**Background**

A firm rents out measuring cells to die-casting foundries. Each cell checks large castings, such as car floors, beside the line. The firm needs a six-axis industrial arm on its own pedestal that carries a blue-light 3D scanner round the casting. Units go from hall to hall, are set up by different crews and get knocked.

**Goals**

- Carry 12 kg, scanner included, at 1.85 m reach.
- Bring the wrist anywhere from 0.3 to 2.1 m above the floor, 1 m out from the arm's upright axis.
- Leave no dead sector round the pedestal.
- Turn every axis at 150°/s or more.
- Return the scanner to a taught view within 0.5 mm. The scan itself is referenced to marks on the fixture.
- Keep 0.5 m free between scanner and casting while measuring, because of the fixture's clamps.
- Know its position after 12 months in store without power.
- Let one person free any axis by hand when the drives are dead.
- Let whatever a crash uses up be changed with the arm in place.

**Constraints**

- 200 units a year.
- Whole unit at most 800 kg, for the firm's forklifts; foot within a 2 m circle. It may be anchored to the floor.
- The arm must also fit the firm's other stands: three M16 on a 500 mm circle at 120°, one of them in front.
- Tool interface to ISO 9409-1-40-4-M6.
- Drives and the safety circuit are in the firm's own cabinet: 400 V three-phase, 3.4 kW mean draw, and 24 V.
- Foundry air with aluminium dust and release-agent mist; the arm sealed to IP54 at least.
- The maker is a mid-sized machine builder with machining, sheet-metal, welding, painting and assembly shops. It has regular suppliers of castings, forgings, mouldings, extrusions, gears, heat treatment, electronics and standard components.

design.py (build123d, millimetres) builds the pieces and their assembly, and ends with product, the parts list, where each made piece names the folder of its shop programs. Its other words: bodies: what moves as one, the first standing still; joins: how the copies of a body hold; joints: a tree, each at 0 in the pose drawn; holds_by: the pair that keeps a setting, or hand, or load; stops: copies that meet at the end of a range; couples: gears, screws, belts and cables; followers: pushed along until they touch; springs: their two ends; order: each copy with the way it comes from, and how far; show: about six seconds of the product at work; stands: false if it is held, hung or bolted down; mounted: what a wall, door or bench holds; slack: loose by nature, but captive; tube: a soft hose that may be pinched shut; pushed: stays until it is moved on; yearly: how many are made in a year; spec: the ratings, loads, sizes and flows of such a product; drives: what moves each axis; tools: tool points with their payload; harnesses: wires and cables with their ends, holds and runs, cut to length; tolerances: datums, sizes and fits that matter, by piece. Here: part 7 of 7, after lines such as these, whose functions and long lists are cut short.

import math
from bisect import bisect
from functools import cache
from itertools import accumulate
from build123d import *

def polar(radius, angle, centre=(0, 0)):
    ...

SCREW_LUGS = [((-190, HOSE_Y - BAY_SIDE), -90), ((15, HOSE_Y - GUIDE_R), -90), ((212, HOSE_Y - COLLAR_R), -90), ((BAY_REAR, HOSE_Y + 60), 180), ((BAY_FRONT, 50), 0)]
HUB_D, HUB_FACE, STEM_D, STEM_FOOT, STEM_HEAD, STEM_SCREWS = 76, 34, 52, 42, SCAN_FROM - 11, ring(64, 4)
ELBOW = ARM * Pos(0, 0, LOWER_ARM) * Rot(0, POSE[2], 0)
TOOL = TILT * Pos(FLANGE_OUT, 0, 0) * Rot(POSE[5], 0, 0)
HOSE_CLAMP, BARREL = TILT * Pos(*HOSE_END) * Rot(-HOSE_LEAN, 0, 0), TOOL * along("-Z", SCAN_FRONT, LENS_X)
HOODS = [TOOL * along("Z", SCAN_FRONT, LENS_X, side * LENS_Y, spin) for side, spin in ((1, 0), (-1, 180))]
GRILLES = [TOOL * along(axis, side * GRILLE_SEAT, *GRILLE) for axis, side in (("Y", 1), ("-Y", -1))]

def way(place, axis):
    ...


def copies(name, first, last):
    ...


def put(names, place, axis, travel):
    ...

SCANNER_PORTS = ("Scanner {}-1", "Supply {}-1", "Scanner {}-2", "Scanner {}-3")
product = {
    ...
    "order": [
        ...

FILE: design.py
        {"group": "retractor bracket", "steps": [
            {"put": ["Saddle-1"]},
            put(copies("Retractor post", 1, 2), ELBOW, "Z", 20),
            put(copies("Tray screw", 3, 6), ELBOW, "Z", 31),
            put(copies("Lock nut M6", 1, 4), ELBOW, "-Z", 15),
            put(["Retractor tray-1"], ELBOW, "Z", 20),
            put(copies("Tray screw", 7, 10), ELBOW, "Z", 31),
            put(copies("Lock nut M6", 5, 8), ELBOW, "-Z", 15),
        ]},
        put(["@retractor bracket"], ELBOW, "Z", 160),
        put(copies("Bracket screw", 1, 3), ELBOW, "Y", 27),
        put(copies("Bracket screw", 4, 6), ELBOW, "-Y", 27),
        put(["Lower shell-1"], ELBOW, "Z", 40),
        put(copies("Shell washer", 1, 4), ELBOW, "Z", 60),
        put(copies("Retractor screw", 1, 4), ELBOW, "Z", 70),
        put(copies("Lock nut M5", 3, 6), ELBOW, "-Z", 15),
        put(["Inlet grip-1"], ELBOW, "Z", 40),
        put(["Outlet socket-1"], ELBOW, "Z", 60),
        put(["Spring guide-1"], ELBOW, "-X", 35),
        {"group": "spring seat", "steps": [
            {"put": ["Spring seat-1"]},
            put(["Hose grip-1"], ELBOW, "-X", 20),
        ]},
        put(["@spring seat"], ELBOW, "Z", 60),
        put(["Retractor spring-1"], ELBOW, "Z", 60),
        put(["Upper shell-1"], ELBOW, "Z", 60),
        put(copies("Shell clip", 1, 5), ELBOW, "Y", 15),
        put(copies("Rail plug", 1, 4), ELBOW, "Z", 15),
        put(copies("Seam screw", 1, 5), ELBOW, "Z", 60),
        *[{"put": [f"Lock nut M4-{k}"], "path": [[12 * c for c in way(ELBOW, "-Z")], [150 * c for c in way(ELBOW, (*polar(1, heading), 0))]]} for k, (_, heading) in enumerate(SCREW_LUGS, 1)],
        put(["Hose clamp-1"], HOSE_CLAMP, "-X", 20),
        put(copies("Hose clamp screw", 1, 2), HOSE_CLAMP, "X", 35),
        put(["Clamp insert-1"], HOSE_CLAMP, "-X", 40),
        put(["Hose clamp cap-1"], HOSE_CLAMP, "-X", 40),
        put(copies("Clamp cap screw", 1, 2), HOSE_CLAMP, "-X", 40),
        put(["Dowel-3"], TOOL, "X", 20),
        put(["Adapter hub-1"], TOOL, "X", 20),
        put(copies("Flange screw", 1, 4), TOOL, "X", 35),
        {"group": "scanner", "steps": [
            {"put": ["Scanner shell-1"]},
            put([port.format("socket") for port in SCANNER_PORTS], TOOL, "-X", 30),
            put(["Optics plate-1"], TOOL, "X", 80),
            put(copies("Optics screw", 1, 4), TOOL, "X", 31),
            put(copies("Camera", 1, 2), TOOL, "X", 80),
            put(["Projector-1"], TOOL, "X", 80),
            put(["Scanner controller-1"], TOOL, "X", 80),
            put(copies("End screw", 13, 22), TOOL, "X", 25),
            {"group": "hood 1", "steps": [
                {"put": ["Lens hood-1"]},
                put(["Lens window-1"], TOOL, "Z", 30),
            ]},
            put(["@hood 1"], TOOL, "-Z", 30),
            put(copies("End screw", 23, 24), HOODS[0], "-Z", 25),
            {"group": "hood 2", "steps": [
                {"put": ["Lens hood-2"]},
                put(["Lens window-2"], TOOL, "Z", 30),
            ]},
            put(["@hood 2"], TOOL, "-Z", 30),
            put(copies("End screw", 25, 26), HOODS[1], "-Z", 25),
            put(["Projector barrel-1"], BARREL, "Z", 20),
            put(["Lens window-3"], BARREL, "Z", 20),
            *[step for k, side in ((1, "Y"), (2, "-Y")) for step in (
                {"group": f"grille {k}", "steps": [
                    {"put": [f"Grille-{k}"]},
                    put([f"Filter mat-{k}"], GRILLES[k - 1], "-Z", 10),
                ]},
                put([f"@grille {k}"], TOOL, side, 15),
                put(copies("Grille screw", 2 * k - 1, 2 * k), TOOL, side, 21))],
            put(["Scanner lid-1"], TOOL, "X", 30),
            put(copies("Scanner lid screw", 1, 8), TOOL, "X", 31),
            put(["Adapter stem-1"], TOOL, "-X", 30),
            put(copies("Adapter screw", 1, 4), TOOL, "-X", 40),
        ]},
        put(["@scanner"], TOOL, "X", 40),
        *[{"put": [f"Stem screw-{k}"], "path": [[25 * c for c in way(TOOL, "X")], [250 * c for c in way(TOOL, (0, *s))]]} for k, s in enumerate(STEM_SCREWS, 1)],
        put([port.format("plug") for port in SCANNER_PORTS], TOOL, "-X", 20),
        put(copies("Wear ring", 1, 4), ELBOW, "-Y", 60),
    ],
    "show": [
        {"move": {"axis 1": -95, "axis 2": 22, "axis 3": -8, "axis 4": 22, "axis 5": -20, "axis 6": -60}, "seconds": 1.6},
        {"light": True, "seconds": 0.4},
        {"move": {"axis 1": 0, "axis 2": 35, "axis 3": -25, "axis 4": -18, "axis 5": 16, "axis 6": 45}, "seconds": 1.6},
        {"light": True, "seconds": 0.4},
        {"move": {"axis 1": 90, "axis 2": -15, "axis 3": 35, "axis 4": 18, "axis 5": -22, "axis 6": -40}, "seconds": 1.6},
        {"light": True, "seconds": 0.4},
        {"move": {f"axis {n}": 0 for n in range(1, 7)}, "seconds": 1.4},
    ],
    "stands": False,
    "mounted": ["Foot plate-1", "Foot plate-2"],
    "spec": {"grams": 717000, "volts": 400, "watts": 3400, "mates": [["Tool flange-1", "PCD 40"], ["Base-1", "PCD 500"]]},
}
